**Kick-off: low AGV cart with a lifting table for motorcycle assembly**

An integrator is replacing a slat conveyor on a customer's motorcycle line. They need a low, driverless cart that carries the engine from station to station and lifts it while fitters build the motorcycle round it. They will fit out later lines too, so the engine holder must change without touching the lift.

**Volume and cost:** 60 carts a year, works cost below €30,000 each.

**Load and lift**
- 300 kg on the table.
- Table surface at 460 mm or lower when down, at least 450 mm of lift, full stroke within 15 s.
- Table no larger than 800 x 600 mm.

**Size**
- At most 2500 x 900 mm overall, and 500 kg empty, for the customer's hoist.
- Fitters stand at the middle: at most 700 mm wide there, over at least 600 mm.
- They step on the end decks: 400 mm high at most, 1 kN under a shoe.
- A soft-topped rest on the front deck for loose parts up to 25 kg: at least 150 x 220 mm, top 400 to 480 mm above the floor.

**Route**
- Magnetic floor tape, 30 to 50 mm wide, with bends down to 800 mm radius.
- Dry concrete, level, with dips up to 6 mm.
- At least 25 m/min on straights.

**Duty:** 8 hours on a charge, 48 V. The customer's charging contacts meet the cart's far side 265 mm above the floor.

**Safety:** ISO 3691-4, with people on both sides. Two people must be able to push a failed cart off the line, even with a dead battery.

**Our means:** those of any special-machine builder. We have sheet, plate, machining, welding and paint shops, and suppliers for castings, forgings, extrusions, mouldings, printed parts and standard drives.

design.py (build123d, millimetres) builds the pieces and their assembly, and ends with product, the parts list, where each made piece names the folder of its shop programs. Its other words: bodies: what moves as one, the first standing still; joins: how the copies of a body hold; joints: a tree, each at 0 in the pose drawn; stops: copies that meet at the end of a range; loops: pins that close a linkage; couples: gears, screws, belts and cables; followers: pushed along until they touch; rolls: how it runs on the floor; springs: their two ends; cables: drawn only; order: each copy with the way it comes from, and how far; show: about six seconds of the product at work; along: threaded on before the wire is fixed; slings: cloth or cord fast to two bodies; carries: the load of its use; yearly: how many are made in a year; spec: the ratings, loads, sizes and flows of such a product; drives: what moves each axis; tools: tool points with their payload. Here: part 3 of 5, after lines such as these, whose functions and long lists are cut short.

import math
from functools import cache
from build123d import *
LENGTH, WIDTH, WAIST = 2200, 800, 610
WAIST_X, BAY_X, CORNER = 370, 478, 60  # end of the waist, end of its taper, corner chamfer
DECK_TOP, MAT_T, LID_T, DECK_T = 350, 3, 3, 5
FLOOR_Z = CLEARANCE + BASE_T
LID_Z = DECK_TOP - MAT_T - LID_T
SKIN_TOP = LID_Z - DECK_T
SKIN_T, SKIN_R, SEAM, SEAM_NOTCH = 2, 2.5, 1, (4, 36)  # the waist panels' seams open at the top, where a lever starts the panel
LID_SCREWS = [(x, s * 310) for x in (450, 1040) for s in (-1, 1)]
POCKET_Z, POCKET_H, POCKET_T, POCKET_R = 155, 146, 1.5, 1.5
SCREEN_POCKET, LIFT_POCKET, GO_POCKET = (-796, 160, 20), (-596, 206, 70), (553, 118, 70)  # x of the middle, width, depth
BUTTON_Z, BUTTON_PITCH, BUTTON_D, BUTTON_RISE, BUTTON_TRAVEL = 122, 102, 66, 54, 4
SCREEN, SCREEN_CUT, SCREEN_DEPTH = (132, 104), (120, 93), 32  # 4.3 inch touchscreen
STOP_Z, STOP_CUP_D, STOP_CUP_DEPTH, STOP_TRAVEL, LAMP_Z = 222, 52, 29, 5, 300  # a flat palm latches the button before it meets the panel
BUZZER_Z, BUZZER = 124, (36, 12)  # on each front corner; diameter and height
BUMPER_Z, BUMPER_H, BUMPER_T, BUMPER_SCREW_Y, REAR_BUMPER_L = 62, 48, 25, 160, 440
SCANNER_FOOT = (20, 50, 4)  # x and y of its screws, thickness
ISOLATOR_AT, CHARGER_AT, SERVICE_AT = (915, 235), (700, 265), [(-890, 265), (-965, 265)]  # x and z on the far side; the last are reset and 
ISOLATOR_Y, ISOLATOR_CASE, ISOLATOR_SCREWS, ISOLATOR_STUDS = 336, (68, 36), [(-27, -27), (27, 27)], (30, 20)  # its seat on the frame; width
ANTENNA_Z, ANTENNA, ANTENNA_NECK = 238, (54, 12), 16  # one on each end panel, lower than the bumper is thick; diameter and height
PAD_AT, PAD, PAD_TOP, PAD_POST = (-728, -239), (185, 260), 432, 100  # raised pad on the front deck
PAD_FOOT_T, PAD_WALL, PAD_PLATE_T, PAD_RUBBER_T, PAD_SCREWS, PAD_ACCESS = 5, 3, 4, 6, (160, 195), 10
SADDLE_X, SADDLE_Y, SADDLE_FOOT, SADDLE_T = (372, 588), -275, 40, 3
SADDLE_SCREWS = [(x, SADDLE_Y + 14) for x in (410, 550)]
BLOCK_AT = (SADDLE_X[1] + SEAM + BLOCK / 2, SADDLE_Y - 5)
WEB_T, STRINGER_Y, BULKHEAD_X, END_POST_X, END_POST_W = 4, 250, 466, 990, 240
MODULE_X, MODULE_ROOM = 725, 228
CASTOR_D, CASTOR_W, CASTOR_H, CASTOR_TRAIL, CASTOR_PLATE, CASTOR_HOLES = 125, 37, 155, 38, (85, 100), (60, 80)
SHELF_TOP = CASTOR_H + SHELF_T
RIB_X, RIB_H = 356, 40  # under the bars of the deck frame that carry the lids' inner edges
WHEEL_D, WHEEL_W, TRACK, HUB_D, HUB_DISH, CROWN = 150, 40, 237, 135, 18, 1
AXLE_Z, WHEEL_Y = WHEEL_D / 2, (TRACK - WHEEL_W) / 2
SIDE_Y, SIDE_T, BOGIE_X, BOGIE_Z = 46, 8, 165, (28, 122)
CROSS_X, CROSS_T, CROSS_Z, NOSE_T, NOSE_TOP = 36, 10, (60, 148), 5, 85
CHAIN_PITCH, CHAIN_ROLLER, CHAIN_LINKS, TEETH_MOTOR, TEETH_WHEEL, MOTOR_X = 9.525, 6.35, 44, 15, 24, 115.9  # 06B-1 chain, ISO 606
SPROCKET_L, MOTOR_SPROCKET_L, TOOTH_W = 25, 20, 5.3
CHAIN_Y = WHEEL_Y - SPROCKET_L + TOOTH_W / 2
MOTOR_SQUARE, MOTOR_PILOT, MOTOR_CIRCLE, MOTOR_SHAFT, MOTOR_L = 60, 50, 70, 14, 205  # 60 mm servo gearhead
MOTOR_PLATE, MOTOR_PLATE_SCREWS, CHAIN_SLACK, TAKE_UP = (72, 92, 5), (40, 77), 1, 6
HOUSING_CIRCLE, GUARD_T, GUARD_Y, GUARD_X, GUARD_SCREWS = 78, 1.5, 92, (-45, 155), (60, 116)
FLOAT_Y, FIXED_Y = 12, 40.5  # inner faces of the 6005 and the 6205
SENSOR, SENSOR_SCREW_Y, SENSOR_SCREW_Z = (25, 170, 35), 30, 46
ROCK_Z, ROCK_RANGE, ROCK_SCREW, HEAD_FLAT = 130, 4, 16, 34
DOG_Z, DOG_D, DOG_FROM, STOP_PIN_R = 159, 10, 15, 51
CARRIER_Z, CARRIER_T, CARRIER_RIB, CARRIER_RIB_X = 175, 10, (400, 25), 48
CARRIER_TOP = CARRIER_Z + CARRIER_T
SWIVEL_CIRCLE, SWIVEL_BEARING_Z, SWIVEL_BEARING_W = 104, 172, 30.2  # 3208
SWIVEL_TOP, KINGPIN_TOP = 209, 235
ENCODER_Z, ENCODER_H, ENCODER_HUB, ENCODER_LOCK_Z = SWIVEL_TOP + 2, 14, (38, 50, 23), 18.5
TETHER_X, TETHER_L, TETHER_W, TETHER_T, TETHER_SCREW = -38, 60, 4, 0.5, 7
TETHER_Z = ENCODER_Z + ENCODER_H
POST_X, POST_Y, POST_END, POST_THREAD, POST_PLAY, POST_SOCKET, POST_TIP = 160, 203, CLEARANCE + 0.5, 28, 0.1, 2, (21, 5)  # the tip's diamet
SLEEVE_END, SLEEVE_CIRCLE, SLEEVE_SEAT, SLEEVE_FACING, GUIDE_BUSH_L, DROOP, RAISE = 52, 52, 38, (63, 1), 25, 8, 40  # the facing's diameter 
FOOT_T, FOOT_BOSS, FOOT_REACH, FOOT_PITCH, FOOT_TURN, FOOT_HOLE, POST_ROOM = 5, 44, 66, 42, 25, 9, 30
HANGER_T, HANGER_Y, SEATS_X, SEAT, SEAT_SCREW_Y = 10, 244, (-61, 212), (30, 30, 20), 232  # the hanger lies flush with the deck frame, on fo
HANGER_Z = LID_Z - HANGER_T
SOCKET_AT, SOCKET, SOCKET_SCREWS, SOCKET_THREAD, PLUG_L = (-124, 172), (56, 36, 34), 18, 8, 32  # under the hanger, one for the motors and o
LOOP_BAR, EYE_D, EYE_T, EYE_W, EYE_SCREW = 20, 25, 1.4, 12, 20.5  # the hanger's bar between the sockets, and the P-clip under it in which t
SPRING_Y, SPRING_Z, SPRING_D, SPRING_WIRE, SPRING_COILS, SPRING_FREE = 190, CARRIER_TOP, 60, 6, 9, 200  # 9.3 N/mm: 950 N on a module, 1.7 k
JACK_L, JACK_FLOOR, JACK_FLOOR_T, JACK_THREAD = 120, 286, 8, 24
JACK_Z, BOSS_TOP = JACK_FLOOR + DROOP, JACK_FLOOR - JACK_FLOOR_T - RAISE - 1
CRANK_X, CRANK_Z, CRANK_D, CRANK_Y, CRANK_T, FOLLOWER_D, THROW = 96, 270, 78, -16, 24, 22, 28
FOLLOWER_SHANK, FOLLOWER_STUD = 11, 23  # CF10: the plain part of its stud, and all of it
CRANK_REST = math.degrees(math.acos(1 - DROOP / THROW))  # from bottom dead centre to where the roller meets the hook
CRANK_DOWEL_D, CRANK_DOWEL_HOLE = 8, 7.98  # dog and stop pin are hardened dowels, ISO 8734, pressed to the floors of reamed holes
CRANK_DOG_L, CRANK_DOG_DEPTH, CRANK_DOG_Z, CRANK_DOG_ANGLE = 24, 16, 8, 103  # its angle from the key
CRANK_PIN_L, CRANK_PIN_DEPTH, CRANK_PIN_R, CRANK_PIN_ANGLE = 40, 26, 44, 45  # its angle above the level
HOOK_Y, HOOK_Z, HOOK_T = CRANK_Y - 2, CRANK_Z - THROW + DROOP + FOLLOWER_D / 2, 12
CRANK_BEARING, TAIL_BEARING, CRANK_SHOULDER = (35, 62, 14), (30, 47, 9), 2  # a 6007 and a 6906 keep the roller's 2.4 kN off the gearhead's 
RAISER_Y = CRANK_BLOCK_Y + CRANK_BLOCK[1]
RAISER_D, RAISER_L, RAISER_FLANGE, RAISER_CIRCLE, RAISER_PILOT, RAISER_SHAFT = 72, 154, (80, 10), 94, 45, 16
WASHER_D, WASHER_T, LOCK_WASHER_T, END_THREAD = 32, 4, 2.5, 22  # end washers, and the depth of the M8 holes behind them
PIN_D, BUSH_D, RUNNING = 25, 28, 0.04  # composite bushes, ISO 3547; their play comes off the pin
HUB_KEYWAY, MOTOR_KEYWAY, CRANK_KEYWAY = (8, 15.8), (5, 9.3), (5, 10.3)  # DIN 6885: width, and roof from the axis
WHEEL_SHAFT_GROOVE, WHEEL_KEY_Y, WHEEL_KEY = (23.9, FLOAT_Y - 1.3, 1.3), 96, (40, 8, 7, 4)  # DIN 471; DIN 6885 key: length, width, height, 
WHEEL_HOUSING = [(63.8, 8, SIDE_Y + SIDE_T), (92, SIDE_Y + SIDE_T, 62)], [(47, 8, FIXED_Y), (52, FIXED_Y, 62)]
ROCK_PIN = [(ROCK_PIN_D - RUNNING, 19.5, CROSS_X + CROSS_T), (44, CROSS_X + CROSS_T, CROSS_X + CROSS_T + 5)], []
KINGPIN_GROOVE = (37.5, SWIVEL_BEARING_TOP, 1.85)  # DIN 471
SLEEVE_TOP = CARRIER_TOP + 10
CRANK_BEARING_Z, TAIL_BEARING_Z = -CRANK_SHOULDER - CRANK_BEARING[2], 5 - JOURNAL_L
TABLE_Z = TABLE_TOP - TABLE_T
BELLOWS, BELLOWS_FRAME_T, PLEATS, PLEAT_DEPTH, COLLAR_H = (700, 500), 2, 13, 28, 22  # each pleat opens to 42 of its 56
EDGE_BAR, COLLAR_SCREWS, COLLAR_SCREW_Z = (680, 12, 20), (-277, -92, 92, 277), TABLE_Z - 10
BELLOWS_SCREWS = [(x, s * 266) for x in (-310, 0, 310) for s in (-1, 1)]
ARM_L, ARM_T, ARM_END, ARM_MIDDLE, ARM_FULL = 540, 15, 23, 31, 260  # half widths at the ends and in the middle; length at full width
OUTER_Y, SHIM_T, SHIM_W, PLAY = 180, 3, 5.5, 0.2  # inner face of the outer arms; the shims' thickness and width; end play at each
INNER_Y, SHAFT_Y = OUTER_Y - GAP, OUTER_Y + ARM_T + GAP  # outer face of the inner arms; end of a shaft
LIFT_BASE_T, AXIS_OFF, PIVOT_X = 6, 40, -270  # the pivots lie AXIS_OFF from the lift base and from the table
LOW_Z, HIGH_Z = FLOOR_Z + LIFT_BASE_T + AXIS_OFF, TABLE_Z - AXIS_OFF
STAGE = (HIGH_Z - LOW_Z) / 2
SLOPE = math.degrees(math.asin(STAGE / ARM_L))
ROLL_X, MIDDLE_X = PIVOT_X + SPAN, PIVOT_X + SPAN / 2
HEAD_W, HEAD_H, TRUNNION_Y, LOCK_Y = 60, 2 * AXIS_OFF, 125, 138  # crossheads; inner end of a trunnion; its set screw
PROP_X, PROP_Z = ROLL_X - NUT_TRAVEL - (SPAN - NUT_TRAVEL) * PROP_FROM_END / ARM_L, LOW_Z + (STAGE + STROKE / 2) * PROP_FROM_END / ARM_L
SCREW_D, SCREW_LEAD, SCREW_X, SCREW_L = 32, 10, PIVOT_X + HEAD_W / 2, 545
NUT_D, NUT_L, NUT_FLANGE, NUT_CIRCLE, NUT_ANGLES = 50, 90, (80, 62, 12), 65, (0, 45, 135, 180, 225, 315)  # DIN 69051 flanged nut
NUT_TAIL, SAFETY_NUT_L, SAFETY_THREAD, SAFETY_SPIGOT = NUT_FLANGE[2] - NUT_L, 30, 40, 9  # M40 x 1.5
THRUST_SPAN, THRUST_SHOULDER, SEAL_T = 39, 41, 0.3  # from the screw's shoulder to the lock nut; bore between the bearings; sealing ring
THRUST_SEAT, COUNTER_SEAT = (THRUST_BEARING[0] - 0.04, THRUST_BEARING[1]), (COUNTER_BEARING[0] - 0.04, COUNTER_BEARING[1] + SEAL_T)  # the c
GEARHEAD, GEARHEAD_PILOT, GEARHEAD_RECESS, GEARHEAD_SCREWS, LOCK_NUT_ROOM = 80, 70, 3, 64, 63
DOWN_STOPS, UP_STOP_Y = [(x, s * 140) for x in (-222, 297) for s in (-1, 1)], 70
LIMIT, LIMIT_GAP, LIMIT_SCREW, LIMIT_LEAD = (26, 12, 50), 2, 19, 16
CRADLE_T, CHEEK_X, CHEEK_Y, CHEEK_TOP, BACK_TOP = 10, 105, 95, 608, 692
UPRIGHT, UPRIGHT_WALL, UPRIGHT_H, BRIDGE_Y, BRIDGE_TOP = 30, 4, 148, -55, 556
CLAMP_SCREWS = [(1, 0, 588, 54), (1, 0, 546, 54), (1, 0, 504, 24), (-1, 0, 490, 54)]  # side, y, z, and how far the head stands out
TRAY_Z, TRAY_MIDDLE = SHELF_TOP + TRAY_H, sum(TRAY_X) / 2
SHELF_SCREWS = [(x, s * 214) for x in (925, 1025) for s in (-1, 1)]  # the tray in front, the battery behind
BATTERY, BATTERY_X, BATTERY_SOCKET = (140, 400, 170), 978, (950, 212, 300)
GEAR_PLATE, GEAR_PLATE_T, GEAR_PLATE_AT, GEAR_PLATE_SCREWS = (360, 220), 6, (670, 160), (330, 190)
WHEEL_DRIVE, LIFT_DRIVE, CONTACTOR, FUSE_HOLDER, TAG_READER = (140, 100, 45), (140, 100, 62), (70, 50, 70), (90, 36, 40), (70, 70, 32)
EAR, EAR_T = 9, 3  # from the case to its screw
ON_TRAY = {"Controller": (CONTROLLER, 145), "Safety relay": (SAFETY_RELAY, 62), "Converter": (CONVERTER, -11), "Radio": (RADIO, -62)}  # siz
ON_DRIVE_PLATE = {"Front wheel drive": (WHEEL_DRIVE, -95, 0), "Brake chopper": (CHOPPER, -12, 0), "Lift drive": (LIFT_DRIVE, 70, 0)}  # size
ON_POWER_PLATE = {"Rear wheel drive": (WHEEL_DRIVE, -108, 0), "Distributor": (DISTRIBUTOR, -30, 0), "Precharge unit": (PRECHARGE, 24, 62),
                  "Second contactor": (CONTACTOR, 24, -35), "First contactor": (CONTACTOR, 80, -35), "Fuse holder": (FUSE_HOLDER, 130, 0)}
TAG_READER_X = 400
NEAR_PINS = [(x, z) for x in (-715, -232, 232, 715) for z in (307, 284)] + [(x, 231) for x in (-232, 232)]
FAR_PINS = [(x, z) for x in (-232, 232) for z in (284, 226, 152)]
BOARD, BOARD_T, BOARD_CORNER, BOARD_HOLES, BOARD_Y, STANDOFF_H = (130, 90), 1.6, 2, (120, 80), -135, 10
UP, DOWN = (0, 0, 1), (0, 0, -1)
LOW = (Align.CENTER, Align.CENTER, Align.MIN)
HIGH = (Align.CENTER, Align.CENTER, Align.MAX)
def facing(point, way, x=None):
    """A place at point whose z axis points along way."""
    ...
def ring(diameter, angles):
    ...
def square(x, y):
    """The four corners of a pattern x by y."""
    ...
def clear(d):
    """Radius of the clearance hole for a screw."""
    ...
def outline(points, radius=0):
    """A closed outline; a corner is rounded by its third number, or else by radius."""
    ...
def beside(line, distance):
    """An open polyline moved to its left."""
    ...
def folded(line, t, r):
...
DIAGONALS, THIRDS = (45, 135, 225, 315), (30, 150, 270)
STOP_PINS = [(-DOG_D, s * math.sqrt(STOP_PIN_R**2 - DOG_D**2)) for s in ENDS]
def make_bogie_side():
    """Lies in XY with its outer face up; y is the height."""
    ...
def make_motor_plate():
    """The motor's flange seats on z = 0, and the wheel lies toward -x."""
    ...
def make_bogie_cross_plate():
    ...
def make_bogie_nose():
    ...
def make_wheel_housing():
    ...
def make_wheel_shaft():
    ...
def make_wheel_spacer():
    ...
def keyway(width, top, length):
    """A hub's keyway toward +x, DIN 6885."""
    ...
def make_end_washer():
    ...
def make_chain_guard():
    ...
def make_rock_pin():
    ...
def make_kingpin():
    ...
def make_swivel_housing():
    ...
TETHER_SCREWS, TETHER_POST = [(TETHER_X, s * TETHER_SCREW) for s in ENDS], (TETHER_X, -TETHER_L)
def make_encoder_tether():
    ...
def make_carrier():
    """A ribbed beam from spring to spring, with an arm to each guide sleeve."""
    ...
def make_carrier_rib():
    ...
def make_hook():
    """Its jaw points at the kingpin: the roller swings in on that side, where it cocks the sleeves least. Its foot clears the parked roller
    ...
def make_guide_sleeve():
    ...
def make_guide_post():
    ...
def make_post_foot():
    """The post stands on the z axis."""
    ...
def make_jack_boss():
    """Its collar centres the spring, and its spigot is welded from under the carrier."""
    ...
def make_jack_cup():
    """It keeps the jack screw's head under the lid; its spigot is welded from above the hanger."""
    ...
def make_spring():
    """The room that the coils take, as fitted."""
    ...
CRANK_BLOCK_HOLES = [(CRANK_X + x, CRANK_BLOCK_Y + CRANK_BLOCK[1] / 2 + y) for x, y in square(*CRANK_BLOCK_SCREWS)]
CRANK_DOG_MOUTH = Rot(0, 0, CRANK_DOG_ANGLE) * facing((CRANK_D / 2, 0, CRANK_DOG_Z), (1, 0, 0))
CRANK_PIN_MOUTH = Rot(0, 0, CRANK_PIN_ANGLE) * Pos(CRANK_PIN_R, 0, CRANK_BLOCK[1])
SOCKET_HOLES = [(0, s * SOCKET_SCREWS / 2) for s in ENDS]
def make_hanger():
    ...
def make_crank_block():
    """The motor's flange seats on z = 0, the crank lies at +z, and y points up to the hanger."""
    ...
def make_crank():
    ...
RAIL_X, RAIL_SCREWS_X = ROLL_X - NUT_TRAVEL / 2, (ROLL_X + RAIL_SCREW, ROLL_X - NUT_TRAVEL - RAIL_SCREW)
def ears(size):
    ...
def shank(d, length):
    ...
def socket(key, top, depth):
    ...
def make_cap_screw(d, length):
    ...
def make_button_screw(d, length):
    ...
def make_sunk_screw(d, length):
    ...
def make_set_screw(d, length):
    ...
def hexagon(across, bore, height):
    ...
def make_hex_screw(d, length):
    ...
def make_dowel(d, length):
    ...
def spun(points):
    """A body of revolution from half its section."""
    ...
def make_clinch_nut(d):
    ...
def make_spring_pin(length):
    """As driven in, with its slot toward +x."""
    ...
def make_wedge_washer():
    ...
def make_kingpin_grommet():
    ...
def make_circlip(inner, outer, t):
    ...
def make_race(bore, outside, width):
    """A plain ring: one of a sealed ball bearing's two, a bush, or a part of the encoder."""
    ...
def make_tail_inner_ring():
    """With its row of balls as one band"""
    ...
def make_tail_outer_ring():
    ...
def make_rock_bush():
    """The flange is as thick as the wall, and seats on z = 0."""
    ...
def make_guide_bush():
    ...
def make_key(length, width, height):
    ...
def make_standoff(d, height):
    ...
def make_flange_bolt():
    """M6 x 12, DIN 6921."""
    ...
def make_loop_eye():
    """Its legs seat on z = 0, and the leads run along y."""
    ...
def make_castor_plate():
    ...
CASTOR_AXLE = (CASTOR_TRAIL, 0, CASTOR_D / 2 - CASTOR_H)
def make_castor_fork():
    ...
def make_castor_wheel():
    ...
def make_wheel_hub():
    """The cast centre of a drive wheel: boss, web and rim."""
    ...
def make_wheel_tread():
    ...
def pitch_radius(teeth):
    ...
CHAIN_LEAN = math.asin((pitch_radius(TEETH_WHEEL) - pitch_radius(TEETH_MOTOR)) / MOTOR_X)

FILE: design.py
def chain_rollers():
    """Each roller's middle, from the top of the wheel's sprocket at the origin on to the motor's at +x."""
    big, small, a = pitch_radius(TEETH_WHEEL), pitch_radius(TEETH_MOTOR), CHAIN_LEAN
    run, wrap, rollers = MOTOR_X * math.cos(a) / CHAIN_PITCH, TEETH_MOTOR * (0.5 - a / math.pi), []
    for k in range(CHAIN_LINKS):
        if k < run:
            rollers.append(Vector(big * math.sin(a), big * math.cos(a)) + Vector(math.cos(a), -math.sin(a)) * k * CHAIN_PITCH)
        elif k < run + wrap:
            rollers.append(Vector(MOTOR_X, 0) + Vector(0, small).rotate(Axis.Z, -math.degrees(a) - (k - run) * 360 / TEETH_MOTOR))
        elif k < 2 * run + wrap:
            rollers.append(Vector(MOTOR_X + small * math.sin(a), -small * math.cos(a)) - Vector(math.cos(a), math.sin(a)) * (k - run - wrap) * CHAIN_PITCH)
        else:
            rollers.append(Vector(0, -big).rotate(Axis.Z, math.degrees(a) - (k - 2 * run - wrap) * 360 / TEETH_WHEEL))
    return [(p.X, p.Y) for p in rollers]


def make_chain():
    rollers = chain_rollers()
    loop = [rollers[-1], *rollers, rollers[0]]
    with BuildPart() as chain:
        with BuildSketch(Plane.XY.offset(2.86), Plane.XY.offset(-5.36)):  # the link plates of each side, as one band
            add(outline(beside(loop, 4.1)[1:-1]))
            add(outline(beside(loop, -4.1)[1:-1]), mode=Mode.SUBTRACT)
        extrude(amount=2.5)
        with Locations(*rollers):
            Cylinder(CHAIN_ROLLER / 2, 6)
    return chain.part


def sprocket(teeth, gap, hub, length, bore, key):
    """Teeth about z = 0 with a gap toward the point gap, hub toward +z, keyway toward +x."""
    r = pitch_radius(teeth)
    with BuildPart() as wheel:
        with BuildSketch():
            Circle(r + 2)
            with PolarLocations(r, teeth, math.degrees(math.atan2(gap[1], gap[0]))):
                add(outline([(-6.45, 0, 3.25), (4, -6), (4, 6)]), mode=Mode.SUBTRACT)
                Circle(3.25, mode=Mode.SUBTRACT)
        extrude(amount=TOOTH_W / 2, both=True)
        Cylinder(hub / 2, length - TOOTH_W / 2, align=LOW)
        Hole(bore / 2)
        keyway(*key, length)
    return wheel.part


def make_wheel_sprocket():
    return sprocket(TEETH_WHEEL, chain_rollers()[CHAIN_LINKS - TEETH_WHEEL // 4], 54, SPROCKET_L, PIN_D, HUB_KEYWAY)


def make_motor_sprocket():
    x, y = max(chain_rollers())
    with BuildPart() as wheel:
        add(sprocket(TEETH_MOTOR, (x - MOTOR_X, -y), 34, MOTOR_SPROCKET_L, MOTOR_SHAFT, MOTOR_KEYWAY))
        tapped([facing((17, 0, MOTOR_SPROCKET_L / 2), (1, 0, 0))], 5, 12)
    return wheel.part


def make_wheel_motor():
    """Gearhead, motor, brake and encoder behind the flange z = 0; the socket stands toward -y."""
    with BuildPart() as case:
        for z, length in ((0, 14), (-72, 88)):
            with BuildSketch(Plane.XY.offset(z)):
                RectangleRounded(MOTOR_SQUARE, MOTOR_SQUARE, 5)
            extrude(amount=-length)
        Cylinder(MOTOR_SQUARE / 2 - 1, MOTOR_L, align=HIGH)
        Cylinder(MOTOR_PILOT / 2, 3, align=LOW)
        with Locations((0, -MOTOR_SQUARE / 2, 62 - MOTOR_L)):
            Box(26, 26, 22)
        with Locations((0, 0, 3)):
            Cylinder(8.55, 20, align=HIGH, mode=Mode.SUBTRACT)
        tapped(ring(MOTOR_CIRCLE, DIAGONALS), 5, 12)
    return case.part


def output_shaft(d, length, key):
    """A gearhead's shaft with its key toward +x."""
    with BuildPart() as shaft:
        revolve(Plane.XZ * outline([(0, -16.9), (8.5, -16.9), (8.5, 3), (d / 2, 3), (d / 2, length - 0.5), (d / 2 - 0.5, length), (0, length)]), Axis.Z)
        with Locations(facing((d / 2 - 3, 0, length - key / 2 - 1.5), (1, 0, 0), UP)):
            add(make_key(key, 5, 5))
    return shaft.part


def make_wheel_motor_shaft():
    return output_shaft(MOTOR_SHAFT, 35, 25)


SHAFT_COLLAR = (24, 4, 15)  # between the gearhead's bearings: diameter, thickness and depth


def make_raiser():
    side, t = RAISER_FLANGE
    with BuildPart() as case:
        with BuildSketch():
            RectangleRounded(side, side, 4)
            with Locations(*ring(RAISER_CIRCLE, DIAGONALS)):
                Circle(clear(5), mode=Mode.SUBTRACT)
        extrude(amount=-t)
        Cylinder(RAISER_D / 2, RAISER_L, align=HIGH)
        Cylinder(RAISER_PILOT / 2 - 0.02, 3, align=LOW)
        with Locations((0, 0, 3)):
            Cylinder(8.55, 20, align=HIGH, mode=Mode.SUBTRACT)
        with Locations((0, 0, -SHAFT_COLLAR[2])):
            Cylinder(SHAFT_COLLAR[0] / 2 + 0.1, SHAFT_COLLAR[1] + 0.2, mode=Mode.SUBTRACT)
    return case.part


def make_raiser_shaft():
    with BuildPart() as shaft:
        add(output_shaft(RAISER_SHAFT, 45, 36))
        with Locations((0, 0, -SHAFT_COLLAR[2])):
            Cylinder(SHAFT_COLLAR[0] / 2, SHAFT_COLLAR[1])
    return shaft.part


def make_follower_stud():
    with BuildPart() as stud:
        revolve(Plane.XZ * outline([(0, 13.2), (8, 13.2), (8, 11), (6, 11), (6, 2.2), (8, 2.2), (8, 0), (5, 0), *shank(10, FOLLOWER_STUD)]), Axis.Z)
        socket(5, 13.2, 5)
    return stud.part


def make_follower_ring():
    return spun([(6.05, 2.3), (8.1, 2.3), (8.1, 0.6), (FOLLOWER_D / 2, 0.6, 0.5), (FOLLOWER_D / 2, 12.6, 0.5), (8.1, 12.6), (8.1, 10.9), (6.05, 10.9)])


def make_encoder_case():
    with BuildPart() as case:
        add(make_race(ENCODER_HUB[1] + 0.2, 91, ENCODER_H))
        tapped([(*p, ENCODER_H) for p in TETHER_SCREWS], 3, 8)
        with Locations((-48, 0, ENCODER_H / 2)):
            Box(14, 16, ENCODER_H - 2)
    return case.part


ENCODER_LOCKS = [facing((*p, ENCODER_LOCK_Z), (*p, 0), UP) for p in ring(ENCODER_HUB[1], (90, 180))]


def make_encoder_hub():
    with BuildPart() as hub:
        add(make_race(*ENCODER_HUB))
        tapped(ENCODER_LOCKS, 4, 8)
    return hub.part


def make_guide_sensor():
    """Its back lies on z = 0; y points up."""
    with BuildPart() as sensor:
        add(slab(SENSOR[1], SENSOR[2], SENSOR[0], 3))
        with Locations(*[(s * SENSOR_SCREW_Y, 0) for s in ENDS]):
            Hole(clear(4))
        with Locations(facing((0, SENSOR[2] / 2, SENSOR[0] / 2), (0, 1, 0))):
            Cylinder(6, 8, align=LOW)
    return sensor.part


def make_module_socket():
    """It hangs under z = 0; the module's leads come in at -y, and the plug lies at +y."""
    x, y, z = SOCKET
    with BuildPart() as case:
        with Locations((0, 0, -z)):
            add(slab(x, y, z, 3))
        with Locations((0, y / 2, -z / 2)):
            Box(x - 10, 8, z - 10, mode=Mode.SUBTRACT)
        tapped(SOCKET_HOLES, 4, SOCKET_THREAD)
    return case.part


def make_module_plug():
    """The looms leave by glands in its end and its side."""
    x, y, z = SOCKET
    with BuildPart() as hood:
        with Locations((0, (y + PLUG_L) / 2, 1 - z)):
            add(slab(x, PLUG_L, z - 2, 3))
        with Locations((0, y / 2, -z / 2)):
            Box(x - 10.2, 7.8, z - 10.2)
    return hood.part


LOCK_NUT = (43, 18)  # turned by its four slots with a deep peg socket, 55 outside
JOURNAL, DRIVE_END, SCREW_KEY = THRUST_SPAN + LOCK_NUT[1] + 1, 40, (28, 6, 6, 3.5)
SCREW_KEY_Z = -JOURNAL - DRIVE_END / 2 - 2


def make_ball_screw():
    """The thrust shoulder lies on z = 0; the ball track is left at its major diameter."""
    steps = [(20, -JOURNAL - DRIVE_END, -JOURNAL), (25, -JOURNAL, 0), (SCREW_D, 0, SCREW_L), (25.01, SCREW_L, SCREW_L + 20)]
    with BuildPart() as screw:
        revolve(section(steps, []), Axis.Z)
        revolve(groove(23.9, SCREW_L + 15, 1.3, 27), Axis.Z, mode=Mode.SUBTRACT)
        with Locations(facing((10 - SCREW_KEY[3], 0, SCREW_KEY_Z), (1, 0, 0), UP)):
            add(make_key(*SCREW_KEY[:3]), mode=Mode.SUBTRACT)
    return screw.part


def make_ball_nut():
    """The flange seats on z = 0 and the body lies below."""
    across, flats, t = NUT_FLANGE
    with BuildPart() as nut:
        Cylinder(across / 2, t, align=LOW)
        Box(across, flats, t, align=LOW, mode=Mode.INTERSECT)
        with Locations(*ring(NUT_CIRCLE, NUT_ANGLES)):
            Hole(clear(8))
        Cylinder(NUT_D / 2 - 0.01, NUT_L - t, align=HIGH)
        Hole(SCREW_D / 2 + 0.1)
        tapped([facing((0, 0, NUT_TAIL), DOWN)], SAFETY_THREAD, SAFETY_SPIGOT + 1)
    return nut.part


def make_safety_nut():
    """It is screwed into the ball nut's tail. Its solid thread runs clear in the ball track, and takes the load if the balls are lost."""
    bore, r, spigot = SCREW_D / 2 + 0.1, NUT_D / 2 - 0.01, SAFETY_THREAD / 2
    return spun([(bore, -SAFETY_NUT_L), (r, -SAFETY_NUT_L, 1), (r, 0), (spigot, 0), (spigot, SAFETY_SPIGOT), (bore, SAFETY_SPIGOT)])


def make_lock_nut():
    with BuildPart() as nut:
        r, width = LOCK_NUT[0] / 2, LOCK_NUT[1]
        revolve(Plane.XZ * outline([(12.5, 0), (18, 0), (r, 2), (r, width), (12.5, width)]), Axis.Z)
        with PolarLocations(r, 4):
            Box(4, 5, 3 * width, mode=Mode.SUBTRACT)
    return nut.part


def make_lift_motor():
    """Right-angle gearhead behind the flange z = 0, with its planetary stage, motor and brake along +x."""
    with BuildPart() as case:
        with BuildSketch():
            RectangleRounded(GEARHEAD, GEARHEAD, 4)
        extrude(amount=-GEARHEAD)
        Cylinder(GEARHEAD_PILOT / 2 - 0.02, 2, align=LOW)
        with Locations(facing((GEARHEAD / 2, 0, -GEARHEAD / 2), (1, 0, 0), UP)):
            Cylinder(GEARHEAD / 2 - 3, 190, align=LOW)
            with Locations((0, 0, 42)):
                add(slab(GEARHEAD - 2, GEARHEAD - 2, 108, 8))
        with Locations((170, GEARHEAD / 2 + 4, -GEARHEAD / 2)):  # sockets for power and encoder
            Box(30, 20, 50)
        with Locations(*square(GEARHEAD_SCREWS, GEARHEAD_SCREWS)):
            Hole(clear(6))
        with Locations((0, 0, 2)):
            Cylinder(17.55, 52, align=HIGH, mode=Mode.SUBTRACT)
    return case.part


def make_lift_motor_hub():
    with BuildPart() as hub:
        Cylinder(17.5, 49.9, align=HIGH)
        Hole(10.01)
        with Locations(Rot(0, 0, 90)), Locations((6.4, 0, 0)):
            Box(12.8, SCREW_KEY[1], 120, mode=Mode.SUBTRACT)
    return hub.part


def make_limit_switch():
    with BuildPart() as switch:
        with BuildSketch():
            Rectangle(2 * LIMIT_SCREW + 14, LIMIT[1])
            with Locations(*[(s * LIMIT_SCREW, 0) for s in ENDS]):
                SlotCenterToCenter(4, 2 * clear(4), mode=Mode.SUBTRACT)
        extrude(amount=EAR_T)
        Box(*LIMIT, align=LOW)
    return switch.part


def pleated(inset):
    """The solid inside the bellows' pleats, moved in by inset."""
    low, high = LID_Z + BELLOWS_FRAME_T, TABLE_Z - COLLAR_H
    with BuildPart() as stack:
        for plane, size, mode in ((Plane.XZ, BELLOWS[0], Mode.ADD), (Plane.YZ, BELLOWS[1], Mode.INTERSECT)):
            edge = [(size / 2 - inset - PLEAT_DEPTH * (k % 2), low + (high - low) * k / (2 * PLEATS)) for k in range(2 * PLEATS + 1)]
            extrude(plane * outline(edge + [(-x, z) for x, z in edge[::-1]]), BELLOWS[0], both=True, mode=mode)
    return stack.part


def make_bellows():
    x, y = BELLOWS
    with BuildPart() as bellows:
        add(pleated(0))
        add(pleated(10), mode=Mode.SUBTRACT)
        with BuildSketch(Plane.XY.offset(LID_Z)):  # lower frame
            RectangleRounded(x + 4, 2 * BELLOWS_SCREWS[-1][1] + 22, 3)
            Rectangle(x - 40, y - 40, mode=Mode.SUBTRACT)
            with Locations(*BELLOWS_SCREWS):
                Circle(clear(4), mode=Mode.SUBTRACT)
            with Locations(*[p for s in ENDS for p in waist_nuts(s)]):  # the waist panels come off with the bellows in place
                Circle(7, mode=Mode.SUBTRACT)
        extrude(amount=BELLOWS_FRAME_T)
        with BuildSketch(Plane.XY.offset(TABLE_Z)):  # collar
            Rectangle(x, y)
            Rectangle(x - 4, y - 4, mode=Mode.SUBTRACT)
        extrude(amount=-COLLAR_H)
        with Locations(*[facing((at, 0, COLLAR_SCREW_Z), (0, 1, 0)) for at in COLLAR_SCREWS]):
            Hole(clear(5))
    return bellows.part


# ================================================================ bought electrics
def control_body(collar, high, stem, depth):
    """The one-piece body of a 22 mm control unit; the collar seats on z = 0."""
    return spun([(0, 2), (stem / 2 + 0.1, 2), (stem / 2 + 0.1, high), (collar / 2, high, 1), (collar / 2, 0), (11, 0), (11, -14), (10.5, -14), (10.5, -depth), (0, -depth)])


def make_stop_body():
    return control_body(29.5, 11, 18, 40)


def make_stop_head():
    return spun([(0, 38), (7.5, 38), (7.5, 39), (20, 39, 9), (20, 20, 1.5), (9, 20), (9, 2 + STOP_TRAVEL), (0, 2 + STOP_TRAVEL)])


def make_button_body():
    return control_body(46, 28, 26, 40)


def make_button_head():
    r = BUTTON_D / 2
    return spun([(0, BUTTON_RISE), (r / 2, BUTTON_RISE - 1, 30), (r, BUTTON_RISE - 8, 5), (r, 34, 1.5), (13, 34), (13, 2 + BUTTON_TRAVEL), (0, 2 + BUTTON_TRAVEL)])


def make_service_head():
    return spun([(0, 16), (9, 16, 1), (9, 2 + BUTTON_TRAVEL), (0, 2 + BUTTON_TRAVEL)])


def make_isolator_body():
    """It seats on z = 0 with its studs behind; its collar ends just inside the panel."""
    (side, depth), (pitch, length) = ISOLATOR_CASE, ISOLATOR_STUDS
    with BuildPart() as body:
        add(slab(side, side, depth, 6))
        with Locations((0, 0, depth)):
            add(make_race(STOP_CUP_D, 60, WIDTH / 2 - SKIN_T - 2 - ISOLATOR_Y - depth))
            Cylinder(7.1, 24, mode=Mode.SUBTRACT)
        with Locations((0, 0, depth - 12)):
            Cylinder(10.1, 4.2, align=LOW, mode=Mode.SUBTRACT)
        with Locations(*ISOLATOR_SCREWS):
            Hole(clear(5))
        with GridLocations(pitch, pitch, 2, 2):
            Cylinder(4, length, align=HIGH)
            with Locations((0, 0, 4 - length)):
                add(hexagon(13, 0, 6.5))
    return body.part


def make_isolator_knob():
    with BuildPart() as knob:
        revolve(Plane.XZ * outline([(0, -11.9), (10, -11.9), (10, -7.9), (7, -7.9), (7, 0.1), (22, 0.1), (22, 6), (0, 6)]), Axis.Z)
        with Locations((0, 0, 6)):
            add(slab(9, 42, 17, 4))
    return knob.part


def make_lamp():
    return spun([(0, 12), (13.5, 12, 4), (13.5, 3), (14.5, 3), (14.5, 0), (11, 0), (11, -42), (0, -42)])


def make_buzzer():
    d, high = BUZZER
    with BuildPart() as buzzer:
        add(spun([(0, high), (d / 2, high, 3), (d / 2, 0), (11, 0), (11, -30), (0, -30)]))
        with Locations((0, 0, high)), PolarLocations(d / 5, 6):
            Cylinder(1.5, 3, align=HIGH, mode=Mode.SUBTRACT)
    return buzzer.part


def make_antenna():
    (d, high), neck = ANTENNA, ANTENNA_NECK
    return spun([(0, high), (d / 2, high, 8), (d / 2, 0), (11, 0), (11, -neck), (0, -neck)])


def make_panel_nut():
    return hexagon(27, 22, 5)


def make_screen():
    with BuildPart() as screen:
        add(slab(*SCREEN, 6))
        Box(SCREEN_CUT[0] - 1, SCREEN_CUT[1] - 1, SCREEN_DEPTH, align=HIGH)
        with Locations((0, 4, 6)):
            Box(96, 56, 2, mode=Mode.SUBTRACT)
        tapped([facing((s * 45, 0, -SCREEN_DEPTH), DOWN) for s in ENDS], 4, 10)
    return screen.part


def make_screen_glass():
    return slab(96, 56, 1, 0.5)

def make_screen_clamp():
    """A stirrup that draws the screen against the pocket's floor."""
    x, z = SCREEN_CUT[0] / 2 + 4, -SCREEN_DEPTH
    with BuildPart() as clamp:
        extrude(Plane.XZ * folded([(-x, -POCKET_T), (-x, z), (x, z), (x, -POCKET_T)], -SKIN_T, SKIN_R), 12, both=True)
        with Locations(*[(s * 45, 0) for s in ENDS]):
            Hole(clear(4))
    return clamp.part


def bumper(line):
    """A safety edge along line, outside the panel at +x."""
    nose = beside(line, -BUMPER_T)
    middles = [Vector(*a, BUMPER_Z + s * BUMPER_H / 2) / 2 + Vector(*b, BUMPER_Z + s * BUMPER_H / 2) / 2 for a, b in zip(nose, nose[1:]) for s in ENDS]
    with BuildPart() as edge:
        extrude(Pos(0, 0, BUMPER_Z - BUMPER_H / 2) * outline(line + nose[::-1]), BUMPER_H, dir=UP)
        fillet([edge.edges().sort_by_distance(p)[0] for p in middles], 12)
        tapped([facing((LENGTH / 2, s * BUMPER_SCREW_Y, BUMPER_Z), (-1, 0, 0)) for s in ENDS], 5, 12)
    return edge.part


def make_front_bumper():
    half = [(LENGTH / 2, WIDTH / 2 - CORNER), (LENGTH / 2 - 0.8 * CORNER, WIDTH / 2 - 0.2 * CORNER)]
    return bumper([(x, -y) for x, y in half[::-1]] + half)


def make_rear_bumper():
    return bumper([(LENGTH / 2, s * REAR_BUMPER_L / 2) for s in ENDS])


def make_scanner():
    with BuildPart() as scanner:
        add(slab(80, 80, 68, 8))
        with Locations((0, 0, 68)):
            Cone(32, 37, 34, align=LOW)
        with Locations((0, 0, 102)):
            Cylinder(38, 8, align=LOW)
        with Locations((SCANNER_FOOT[0], 0)):
            add(slab(30, 2 * SCANNER_FOOT[1] + 16, SCANNER_FOOT[2]))
            with GridLocations(0, 2 * SCANNER_FOOT[1], 1, 2):
                Hole(clear(5))
    return scanner.part


def make_charger():
    with BuildPart() as plate:
        add(slab(140, 80, 12))
        with Locations((0, 0, 12)), GridLocations(0, 36, 1, 2):
            Box(104, 22, 3, align=LOW)
        Cylinder(12, 14, align=HIGH)
        tapped([facing((s * 60, 0, 0), DOWN) for s in ENDS], 5, 10)
    return plate.part


def make_battery():
    x, y, z = BATTERY
    with BuildPart() as pack:
        add(slab(x, y, z, 8))
        add(slab(x, y + 50, 4, 8))
        with Locations(*[(at - BATTERY_X, side) for at, side in SHELF_SCREWS]):
            Hole(clear(6))
        with Locations((BATTERY_SOCKET[0] - BATTERY_X, y / 2, BATTERY_SOCKET[2] - SHELF_TOP)):
            Box(54, 2 * BATTERY_SOCKET[1] - y, 24)
        with Locations(*[(0, s * 90, z) for s in ENDS]):  # sunk handles
            Box(90, 26, 30, mode=Mode.SUBTRACT)
    return pack.part


def make_cased(size, fins=0, terminals=22):
    """A unit on two screw ears, with a field of terminals, so wide, along its top."""
    x, y, z = size
    with BuildPart() as unit:
        add(slab(x, y, z - 8, 2))
        add(slab(x + 4 * EAR - 4, min(y, 30), EAR_T, 4))
        with Locations(*[(at, 0) for at in ears(size)]):
            Hole(clear(4))
        with Locations((0, 0, z - 8)):
            Box(x - 12, terminals, 8, align=LOW)
        if fins:
            with Locations(*[(0, s * (y / 4 + 7), z - 8) for s in ENDS]), GridLocations(0, 8, 1, fins):
                Box(x, 4, 24, mode=Mode.SUBTRACT)
    return unit.part


# ================================================================ places
HERE, TURNED = Location(), Rot(0, 0, 180)
FORE_AFT = [TURNED, HERE]  # for what is drawn at the rear and stands at both ends: the front one first
CORNERS = [(sx, sy) for sx in ENDS for sy in ENDS]  # front near, front far, rear near, rear far
MODULES = [Pos(-MODULE_X, 0, 0), Pos(MODULE_X, 0, 0) * TURNED]
SIDES = [module * side for module in MODULES for side in (HERE, TURNED)]  # each has its wheel at +y and that wheel's motor at +x
AXLES = [side * facing((0, 0, AXLE_Z), (0, 1, 0), (1, 0, 0)) for side in SIDES]  # z runs out along the axle
MOTORS = [axle * Pos(MOTOR_X, 0, SIDE_Y + SIDE_T) for axle in AXLES]
MOTOR_SPROCKETS = [axle * Pos(MOTOR_X, 0, CHAIN_Y) * Rot(180, 0, 0) for axle in AXLES]
ROCK_AXES = [side * facing((0, 0, ROCK_Z), (1, 0, 0), (0, 1, 0)) for side in SIDES]
POSTS = [module * Pos(POST_X, s * POST_Y, 0) * turn for module in MODULES for s, turn in ((1, HERE), (-1, TURNED))]
JACKS = [side * Pos(0, SPRING_Y, 0) for side in SIDES]
SEATS = [module * Pos(x, y, HANGER_Z) * (HERE if y > 0 else TURNED) for module in MODULES for x, y in HANGER_HOLES]
SOCKETS = [module * Pos(SOCKET_AT[0], s * SOCKET_AT[1], HANGER_Z) * turn for module in MODULES for s, turn in ((1, HERE), (-1, TURNED))]
EYES = [module * facing((SOCKET_AT[0], 0, HANGER_Z), DOWN, (1, 0, 0)) for module in MODULES]
CRANK_WAY = (math.sin(math.radians(CRANK_REST)), 0, math.cos(math.radians(CRANK_REST)))  # from the roller to the key
CRANKS = [module * facing((CRANK_X, CRANK_Y + CRANK_T, CRANK_Z), (0, -1, 0), CRANK_WAY) for module in MODULES]
RAISERS = [module * facing((CRANK_X, RAISER_Y, CRANK_Z), (0, -1, 0), (1, 0, 0)) for module in MODULES]
FOLLOWERS = [crank * Pos(-THROW, 0, CRANK_T) for crank in CRANKS]
SENSORS = [side * facing((BOGIE_X, 0, SENSOR_SCREW_Z), (1, 0, 0), (0, 1, 0)) for side in SIDES]
CASTOR_AT = [Pos(*p, CASTOR_H) for p in CASTORS]

# The scissor's four frames: height of the middle pin, slope toward +x, outer or inner, and where the tie lies along x.
FRAMES = {"lower outer arms": (LOW_Z + STAGE / 2, SLOPE, True, 1), "lower inner arms": (LOW_Z + STAGE / 2, -SLOPE, False, -1),
          "upper outer arms": (HIGH_Z - STAGE / 2, SLOPE, True, -1), "upper inner arms": (HIGH_Z - STAGE / 2, -SLOPE, False, -1)}
FRAME_AT = [Pos(MIDDLE_X, 0, z) * Rot(0, -slope, 0) for z, slope, _, _ in FRAMES.values()]
ARMS = [at * facing((0, s * (OUTER_Y if outer else INNER_Y), 0), (0, -s if outer else s, 0), (1, 0, 0)) for at, (_, _, outer, _) in zip(FRAME_AT, FRAMES.values()) for s in ENDS]
TIES = [at * facing((way * ARM_L / 4, 0, 0), (0, 1, 0), (-1, 0, 0)) for at, (_, _, _, way) in zip(FRAME_AT, FRAMES.values())]
LOWER_ARMS, UPPER_ARMS = ARMS[:4], ARMS[4:]
CENTRE, *SHAFTS = [(MIDDLE_X, LOW_Z + STAGE / 2), (ROLL_X, LOW_Z + STAGE), (PIVOT_X, LOW_Z + STAGE), (MIDDLE_X, HIGH_Z - STAGE / 2), (ROLL_X, HIGH_Z), (PIVOT_X, HIGH_Z)]
# The halves of each pivot: z runs out from the cart's middle.
CENTRE_HALVES, SHAFT_HALVES, TRUNNIONS = [[facing((x, 0, z), (0, s, 0), (1, 0, 0)) for x, z in axes for s in ENDS] for axes in ([CENTRE], SHAFTS, [(PIVOT_X, LOW_Z), (ROLL_X, LOW_Z)])]
ROLLERS = [facing((ROLL_X, s * OUTER_Y, LOW_Z), (0, -s, 0)) for s in ENDS] + [facing((ROLL_X, s * INNER_Y, HIGH_Z), (0, s, 0)) for s in ENDS]
RAILS = [facing((RAIL_X, s * (OUTER_Y + ARM_T / 2), LOW_Z), (0, -1, 0), (1, 0, 0)) for s in ENDS] + [facing((RAIL_X, s * (INNER_Y - ARM_T / 2), HIGH_Z), (0, 1, 0), (1, 0, 0)) for s in ENDS]
LUGS = [facing((PIVOT_X, s * OUTER_Y, HIGH_Z), (0, -s, 0), (-s, 0, 0)) for s in ENDS]
SCREW_AXIS = facing((SCREW_X, 0, LOW_Z), (1, 0, 0), UP)
NUT_AT = facing((ROLL_X + HEAD_W / 2, 0, LOW_Z), (1, 0, 0), (0, 1, 0))
LIFT_MOTOR_AT = facing((PIVOT_X - HEAD_W / 2, 0, LOW_Z), (1, 0, 0), (0, 1, 0))
THRUST_AT, COUNTER_AT = SCREW_AXIS * Pos(0, 0, THRUST_SEAT[1] - THRUST_SPAN) * Rot(180, 0, 0), SCREW_AXIS * Pos(0, 0, -COUNTER_SEAT[1])
PROPS = [facing((PROP_X, s * (OUTER_Y + ARM_T), PROP_Z), (0, s, 0), (1, 0, 0)) for s in ENDS]
LIFT_BASE_TOP = FLOOR_Z + LIFT_BASE_T
STOP_POSTS = [Pos(*p, LIFT_BASE_TOP) * Rot(0, 0, 90) for p in DOWN_STOPS] + [facing((SCREW_X, s * UP_STOP_Y, LOW_Z), (1, 0, 0)) for s in ENDS]

POCKETS = [facing((x, SKIN_T - WIDTH / 2, POCKET_Z), (0, -1, 0), (1, 0, 0)) for x, _, _ in (SCREEN_POCKET, LIFT_POCKET, GO_POCKET)]
SCREEN_AT = POCKETS[0] * Pos(0, 0, -SCREEN_POCKET[2])
BUTTONS = [POCKETS[1] * Pos(s * BUTTON_PITCH / 2, BUTTON_Z - POCKET_Z, -LIFT_POCKET[2]) for s in ENDS] + [POCKETS[2] * Pos(0, BUTTON_Z - POCKET_Z, -GO_POCKET[2])]
STOP_CUPS = [face * Pos(0, 0, -SKIN_T) for face in [*[corner(*c, STOP_Z) for c in CORNERS], *[far_side(*p) for p in SERVICE_AT]]]
*STOPS, RESET, RELEASE = [cup * Pos(0, 0, -STOP_CUP_DEPTH) for cup in STOP_CUPS]
ISOLATOR = far_side(*ISOLATOR_AT) * Pos(0, 0, ISOLATOR_Y - WIDTH / 2)
CABLE_PINS = [facing((x, s * (STRINGER_Y + WEB_T), z), (0, s, 0)) for s, pins in zip(ENDS, (NEAR_PINS, FAR_PINS)) for x, z in pins]
LAMPS, BUZZERS = [[corner(-1, s, z) for s in ENDS] for z in (LAMP_Z, BUZZER_Z)]
ANTENNAS = [facing((s * LENGTH / 2, 0, ANTENNA_Z), (s, 0, 0), UP) for s in ENDS]
PAD_FOOT = Pos(*PAD_AT, LID_Z + LID_T)
ON_BRIDGE = facing((0, BRIDGE_Y, 0), (0, -1, 0), (1, 0, 0))
CLAMPS = [facing((s * (CHEEK_X + CRADLE_T), y, z), (s, 0, 0)) for s, y, z, _ in CLAMP_SCREWS]
GEAR_PLATES = [facing((s * GEAR_PLATE_AT[0], STRINGER_Y + WEB_T, GEAR_PLATE_AT[1]), (0, 1, 0), (1, 0, 0)) for s in ENDS]
UNITS = {name: (size, Pos(TRAY_MIDDLE, y, TRAY_Z)) for name, (size, y) in ON_TRAY.items()}
for plate, units in zip(GEAR_PLATES, (ON_DRIVE_PLATE, ON_POWER_PLATE)):
    UNITS |= {name: (size, plate * Pos(x, -z, GEAR_PLATE_T) * Rot(0, 0, -90)) for name, (size, x, z) in units.items()}
UNITS["Tag reader"] = (TAG_READER, Pos(TAG_READER_X, 0, FLOOR_Z) * Rot(0, 0, 90))
BOARD_AT = Pos(TRAY_MIDDLE, BOARD_Y, TRAY_Z + STANDOFF_H)


def put(piece, places, *spots):
    """Copies of a piece at each of the places; with spots, at each of these within each place."""
    return [place * (spot if isinstance(spot, Location) else Location(spot)) * piece for place in places for spot in spots or [HERE]]


def level(points, z, way=UP):
    return [facing((*p, z), way, (1, 0, 0)) for p in points]


def behind(panel):
    """A nut behind a panel of that thickness."""
    return Pos(0, 0, -panel) * Rot(180, 0, 0)


def unit(name, **details):
    size, place = UNITS[name]
    return place * make_cased(size, **details)


if __name__ == "__main__":
    assembly = Compound(children=[
        HERE * make_base_plate(),  # Base plate-1
        *put(make_stringer(), [HERE, TURNED], facing((0, -STRINGER_Y, 0), (0, -1, 0), (1, 0, 0))),  # Stringer
        *put(make_bulkhead(), FORE_AFT, facing((BULKHEAD_X, 0, 0), (1, 0, 0), (0, 1, 0))),  # Bulkhead
        *put(make_end_post(), FORE_AFT, facing((END_POST_X, 0, 0), (1, 0, 0), (0, 1, 0))),  # End post
        *put(make_castor_deck(), FORE_AFT),  # Castor deck
        *put(make_cable_pin(), CABLE_PINS),  # Cable pin
        *put(make_deck_rib(), FORE_AFT, facing((RIB_X, 0, 0), (1, 0, 0), (0, 1, 0))),  # Deck rib
        *put(make_hanger_seat(), SEATS),  # Hanger seat
        *put(make_lifting_pad(), level(LIFTING_POINTS, SKIN_TOP)),  # Lifting pad
        *put(make_panel_stud(), level(skin_nuts("low"), 0)),  # Panel stud
        ISOLATOR * make_isolator_bracket(),  # Isolator bracket-1
        HERE * make_deck_frame(),  # Deck frame-1
        *put(make_castor_plate(), CASTOR_AT),  # Castor plate
        *put(make_castor_fork(), CASTOR_AT),  # Castor fork
        *put(make_castor_wheel(), CASTOR_AT, facing(CASTOR_AXLE, (0, 1, 0))),  # Castor wheel
        *put(make_cap_screw(8, 12), CASTOR_AT, *level(square(*CASTOR_HOLES), -3, DOWN)),  # Castor screw

        HERE * make_front_near_panel(),  # Front near panel-1
        HERE * make_front_far_panel(),  # Front far panel-1
        HERE * make_rear_near_panel(),  # Rear near panel-1
        HERE * make_rear_far_panel(),  # Rear far panel-1
        *put(make_waist_panel(), [TURNED, HERE]),  # Waist panel
        *put(make_end_panel(), FORE_AFT),  # End panel
        *put(make_clinch_nut(5), level(skin_nuts("high"), SKIN_TOP - SKIN_T, DOWN)),  # Upper clinch nut
        *put(make_sunk_screw(5, 12), level(skin_nuts("high"), LID_Z)),  # Upper panel screw
        POCKETS[0] * make_screen_pocket(),  # Screen pocket-1
        POCKETS[1] * make_lift_button_pocket(),  # Lift button pocket-1
        POCKETS[2] * make_go_button_pocket(),  # Go button pocket-1
        *put(make_stop_cup(), STOP_CUPS),  # Stop cup
        SCREEN_AT * make_screen(),  # Touchscreen-1
        SCREEN_AT * Pos(0, 4, 5) * make_screen_glass(),  # Touchscreen glass-1
        SCREEN_AT * make_screen_clamp(),  # Screen clamp-1
        *put(make_cap_screw(4, 10), [SCREEN_AT], *level([(-45, 0), (45, 0)], -SCREEN_DEPTH - SKIN_T, DOWN)),  # Screen screw
        *put(make_button_body(), BUTTONS),  # Palm button
        *put(make_button_head(), BUTTONS),  # Palm button head
        *put(make_panel_nut(), BUTTONS, behind(POCKET_T)),  # Button nut
        *put(make_stop_body(), STOPS),  # Stop button
        *put(make_stop_head(), STOPS),  # Stop button head
        *put(make_panel_nut(), STOPS, behind(3)),  # Stop nut
        *put(make_stop_body(), [RESET, RELEASE]),  # Service button
        *put(make_service_head(), [RESET, RELEASE]),  # Service button head
        *put(make_panel_nut(), [RESET, RELEASE], behind(3)),  # Service nut
        *put(make_lamp(), LAMPS),  # Lamp
        *put(make_panel_nut(), LAMPS, behind(SKIN_T)),  # Lamp nut
        *put(make_buzzer(), BUZZERS),  # Buzzer
        *put(make_panel_nut(), BUZZERS, behind(SKIN_T)),  # Buzzer nut
        *put(make_antenna(), ANTENNAS),  # Antenna
        *put(make_panel_nut(), ANTENNAS, behind(SKIN_T)),  # Antenna nut
        ISOLATOR * make_isolator_body(),  # Isolator-1
        ISOLATOR * Pos(0, 0, ISOLATOR_CASE[1]) * make_isolator_knob(),  # Isolator knob-1
        *put(make_cap_screw(5, 40), [ISOLATOR], *level(ISOLATOR_SCREWS, ISOLATOR_CASE[1])),  # Isolator screw
        far_side(*CHARGER_AT) * make_charger(),  # Charging contacts-1
        *put(make_cap_screw(5, 10), [far_side(*CHARGER_AT)], *level([(-60, 0), (60, 0)], -SKIN_T, DOWN)),  # Charger screw
        TURNED * make_front_bumper(),  # Front bumper-1
        HERE * make_rear_bumper(),  # Rear bumper-1
        *put(make_cap_screw(5, 10), FORE_AFT, *[facing((LENGTH / 2 - SKIN_T, s * BUMPER_SCREW_Y, BUMPER_Z), (-1, 0, 0)) for s in ENDS]),  # Bumper screw

        Pos(0, 0, LID_Z) * TURNED * make_front_lid(),  # Front lid-1
        Pos(0, 0, LID_Z) * make_rear_lid(),  # Rear lid-1
        Pos(0, 0, LID_Z + LID_T) * TURNED * make_front_mat(),  # Front mat-1
        Pos(0, 0, LID_Z + LID_T) * make_rear_mat(),  # Rear mat-1
        *put(make_button_screw(5, 8), FORE_AFT, *level(LID_SCREWS, LID_Z + LID_T)),  # Lid screw
        PAD_FOOT * make_pad_foot(),  # Pad foot-1
        PAD_FOOT * Pos(0, 0, PAD_FOOT_T) * make_pad_post(),  # Pad post-1
        PAD_FOOT * Pos(0, 0, PAD_FOOT_T + PAD_POST_H) * make_pad_plate(),  # Pad plate-1
        Pos(*PAD_AT, PAD_TOP - PAD_RUBBER_T) * make_pad_rubber(),  # Pad rubber-1
        *put(make_clinch_nut(5), [PAD_FOOT], *level(square(*PAD_SCREWS), -LID_T, DOWN)),  # Pad clinch nut
        *put(make_cap_screw(5, 12), [PAD_FOOT], *level(square(*PAD_SCREWS), PAD_FOOT_T)),  # Pad screw
        HERE * make_saddle(),  # Saddle-1
        *put(make_button_screw(5, 12), level(SADDLE_SCREWS, LID_Z + LID_T + SADDLE_T)),  # Saddle screw
        Pos(*BLOCK_AT, LID_Z + LID_T) * make_saddle_block(),  # Saddle block-1
        facing((*BLOCK_AT, LID_Z), DOWN) * make_button_screw(5, 16),  # Block screw-1

        *put(make_bogie_side(), SIDES, facing((0, SIDE_Y, 0), (0, 1, 0), (-1, 0, 0))),  # Bogie side
        *put(make_bogie_cross_plate(), SIDES, facing((CROSS_X, 0, 0), (1, 0, 0), (0, 1, 0))),  # Bogie cross plate
        *put(make_bogie_nose(), SIDES, facing((BOGIE_X - NOSE_T, 0, 0), (1, 0, 0), (0, 1, 0))),  # Bogie nose
        *put(make_wheel_housing(), AXLES),  # Wheel housing
        *put(make_cap_screw(6, 16), AXLES, *level(ring(HOUSING_CIRCLE, DIAGONALS), WHEEL_HOUSING[0][-1][2])),  # Housing screw
        *put(make_race(33.8, 52, 15), AXLES, (0, 0, FIXED_Y)),  # Fixed bearing outer ring
        *put(make_race(25, 33.6, 15), AXLES, (0, 0, FIXED_Y)),  # Fixed bearing inner ring
        *put(make_race(32.2, 47, 12), AXLES, (0, 0, FLOAT_Y)),  # Floating bearing outer ring
        *put(make_race(25, 32, 12), AXLES, (0, 0, FLOAT_Y)),  # Floating bearing inner ring
        *put(make_circlip(46, 55, 2), AXLES, (0, 0, FIXED_Y + 15)),  # Housing circlip
        *put(make_circlip(23.9, 29.5, 1.2), AXLES, (0, 0, FLOAT_Y - 1.2)),  # Shaft circlip
        *put(make_wheel_shaft(), AXLES),  # Wheel shaft
        *put(make_wheel_spacer(), AXLES),  # Wheel spacer
        *put(make_key(*WHEEL_KEY[:3]), AXLES, facing((12.5 - WHEEL_KEY[3], 0, WHEEL_KEY_Y), (1, 0, 0), UP)),  # Wheel key
        *put(make_wheel_sprocket(), AXLES, (0, 0, CHAIN_Y)),  # Wheel sprocket
        *put(make_wheel_hub(), AXLES, (0, 0, WHEEL_Y)),  # Wheel hub
        *put(make_wheel_tread(), AXLES, (0, 0, WHEEL_Y)),  # Wheel tread
        *put(make_end_washer(), AXLES, (0, 0, WHEEL_Y + WHEEL_W - HUB_DISH)),  # End washer
        *put(make_wedge_washer(), AXLES, (0, 0, WHEEL_Y + WHEEL_W - HUB_DISH + WASHER_T)),  # Wheel lock washer
        *put(make_cap_screw(8, 20), AXLES, (0, 0, WHEEL_Y + WHEEL_W - HUB_DISH + WASHER_T + LOCK_WASHER_T)),  # Wheel screw
        *put(make_wheel_motor(), MOTORS),  # Wheel motor
        *put(make_wheel_motor_shaft(), MOTORS),  # Wheel motor shaft
        *put(make_motor_plate(), MOTORS),  # Motor plate
        *put(make_cap_screw(5, 14), MOTORS, *level(ring(MOTOR_CIRCLE, DIAGONALS), MOTOR_PLATE[2])),  # Motor screw
        *put(make_cap_screw(6, 12), MOTORS, *level(square(*MOTOR_PLATE_SCREWS), MOTOR_PLATE[2])),  # Motor plate screw
        *put(make_motor_sprocket(), MOTOR_SPROCKETS),  # Motor sprocket
        *put(make_set_screw(5, 8), MOTOR_SPROCKETS, facing((17, 0, MOTOR_SPROCKET_L / 2), (1, 0, 0))),  # Sprocket set screw
        *put(make_chain(), AXLES, (0, 0, CHAIN_Y)),  # Chain
        *put(make_chain_guard(), SIDES),  # Chain guard
        *put(make_cap_screw(4, 8), SIDES, *[(x, SIDE_Y + SIDE_T / 2, BOGIE_Z[1] + GUARD_T) for x in GUARD_SCREWS]),  # Guard screw
        *put(make_guide_sensor(), SENSORS),  # Guide sensor
        *put(make_cap_screw(4, 30), SENSORS, *[(s * SENSOR_SCREW_Y, 0, SENSOR[0]) for s in ENDS]),  # Sensor screw
        *put(make_rock_pin(), ROCK_AXES),  # Rock pin
        *put(make_cap_screw(5, 14), ROCK_AXES, *[(s * ROCK_SCREW, 0, ROCK_PIN[0][-1][2]) for s in ENDS]),  # Rock pin screw
        *put(make_rock_bush(), ROCK_AXES, (0, 0, HEAD_FLAT)),  # Rock bush
        *put(make_kingpin(), MODULES),  # Kingpin
        *put(make_kingpin_grommet(), MODULES, (0, 0, KINGPIN_TOP)),  # Kingpin grommet
        *put(make_spring_pin(45), MODULES, facing((DOG_FROM, 0, DOG_Z), (1, 0, 0), DOWN)),  # Swivel dog
        *put(make_swivel_housing(), MODULES),  # Swivel housing
        *put(make_spring_pin(20), MODULES, *[facing((*p, CARRIER_Z - 20), UP, (-1, 0, 0)) for p in STOP_PINS]),  # Swivel stop pin
        *put(make_race(54.2, 80, SWIVEL_BEARING_W), MODULES, (0, 0, SWIVEL_BEARING_Z)),  # Swivel bearing outer ring
        *put(make_race(40, 54, SWIVEL_BEARING_W), MODULES, (0, 0, SWIVEL_BEARING_Z)),  # Swivel bearing inner ring
        *put(make_circlip(70.5, 83.5, 2.5), MODULES, (0, 0, SWIVEL_BEARING_Z - 2.5)),  # Swivel circlip
        *put(make_circlip(37.5, 46.3, 1.75), MODULES, (0, 0, KINGPIN_GROOVE[1])),  # Kingpin circlip
        *put(make_carrier(), MODULES),  # Carrier
        *put(make_carrier_rib(), SIDES, facing((CARRIER_RIB_X, 0, 0), (1, 0, 0), (0, 1, 0))),  # Carrier rib
        *put(make_hook(), MODULES, facing((0, HOOK_Y, 0), (0, -1, 0), (1, 0, 0))),  # Hook
        *put(make_cap_screw(6, 16), MODULES, *level(ring(SWIVEL_CIRCLE, DIAGONALS), CARRIER_TOP)),  # Swivel screw
        *put(make_encoder_case(), MODULES, (0, 0, ENCODER_Z)),  # Swivel encoder
        *put(make_encoder_hub(), MODULES, (0, 0, ENCODER_Z)),  # Swivel encoder hub
        *put(make_standoff(4, TETHER_Z - CARRIER_TOP), MODULES, (*TETHER_POST, CARRIER_TOP)),  # Tether post
        *put(make_encoder_tether(), MODULES, (0, 0, TETHER_Z)),  # Encoder tether
        *put(make_cap_screw(3, 6), MODULES, *level(TETHER_SCREWS, TETHER_Z + TETHER_T)),  # Encoder screw
        *put(make_cap_screw(4, 6), MODULES, (*TETHER_POST, TETHER_Z + TETHER_T)),  # Tether screw
        *put(make_set_screw(4, 6), MODULES, *[Pos(0, 0, ENCODER_Z) * lock * Pos(0, 0, -0.01) for lock in ENCODER_LOCKS]),  # Encoder set screw
        *put(make_guide_sleeve(), POSTS),  # Guide sleeve
        *put(make_cap_screw(5, 20), POSTS, *level(ring(SLEEVE_CIRCLE, THIRDS), SLEEVE_TOP)),  # Sleeve screw
        *put(make_guide_bush(), POSTS, (0, 0, SLEEVE_END + 1), (0, 0, SLEEVE_TOP - GUIDE_BUSH_L - 1)),  # Guide bush
        *put(make_guide_post(), POSTS),  # Guide post
        *put(make_post_foot(), FEET),  # Post foot
        *put(make_flange_bolt(), FEET, *level(FOOT_HOLES, FOOT_T)),  # Foot bolt
        *put(make_spring(), JACKS, (0, 0, SPRING_Z)),  # Spring
        *put(make_jack_boss(), JACKS),  # Jack boss
        *put(make_jack_cup(), JACKS),  # Jack cup
        *put(make_hex_screw(12, JACK_L), JACKS, (0, 0, JACK_Z)),  # Jack screw
        *put(make_hanger(), MODULES),  # Hanger
        *put(make_sunk_screw(8, 25), SEATS, (0, 0, HANGER_T)),  # Hanger screw
        *put(make_sunk_screw(10, 30), POSTS, (0, 0, LID_Z)),  # Post top screw
        *put(make_module_socket(), SOCKETS),  # Module socket
        *put(make_module_plug(), SOCKETS),  # Module plug
        *put(make_sunk_screw(4, 16), SOCKETS, *level(SOCKET_HOLES, HANGER_T)),  # Socket screw
        *put(make_loop_eye(), EYES),  # Loop eye
        *put(make_button_screw(5, 10), EYES, (EYE_SCREW, 0, 2 * EYE_T)),  # Loop eye screw
        *put(make_crank_block(), RAISERS),  # Crank block
        *put(make_sunk_screw(6, 25), MODULES, *level(CRANK_BLOCK_HOLES, LID_Z)),  # Crank block screw
        *put(make_dowel(CRANK_DOWEL_D, CRANK_PIN_L), RAISERS, CRANK_PIN_MOUTH * Pos(0, 0, -CRANK_PIN_DEPTH)),  # Crank stop pin
        *put(make_race(44.2, *CRANK_BEARING[1:]), CRANKS, (0, 0, CRANK_BEARING_Z)),  # Crank bearing outer ring

        *put(make_race(CRANK_BEARING[0], 44, CRANK_BEARING[2]), CRANKS, (0, 0, CRANK_BEARING_Z)),  # Crank bearing inner ring
        *put(make_tail_outer_ring(), CRANKS, (0, 0, TAIL_BEARING_Z)),  # Tail bearing outer ring
        *put(make_tail_inner_ring(), CRANKS, (0, 0, TAIL_BEARING_Z)),  # Tail bearing inner ring
        *put(make_raiser(), RAISERS),  # Raising motor
        *put(make_raiser_shaft(), CRANKS, (0, 0, CRANK_Y + CRANK_T - RAISER_Y)),  # Raising motor shaft
        *put(make_cap_screw(5, 20), RAISERS, *level(ring(RAISER_CIRCLE, DIAGONALS), -RAISER_FLANGE[1], DOWN)),  # Raising motor screw
        *put(make_crank(), CRANKS),  # Crank
        *put(make_dowel(CRANK_DOWEL_D, CRANK_DOG_L), CRANKS, CRANK_DOG_MOUTH * Pos(0, 0, -CRANK_DOG_DEPTH)),  # Crank dog
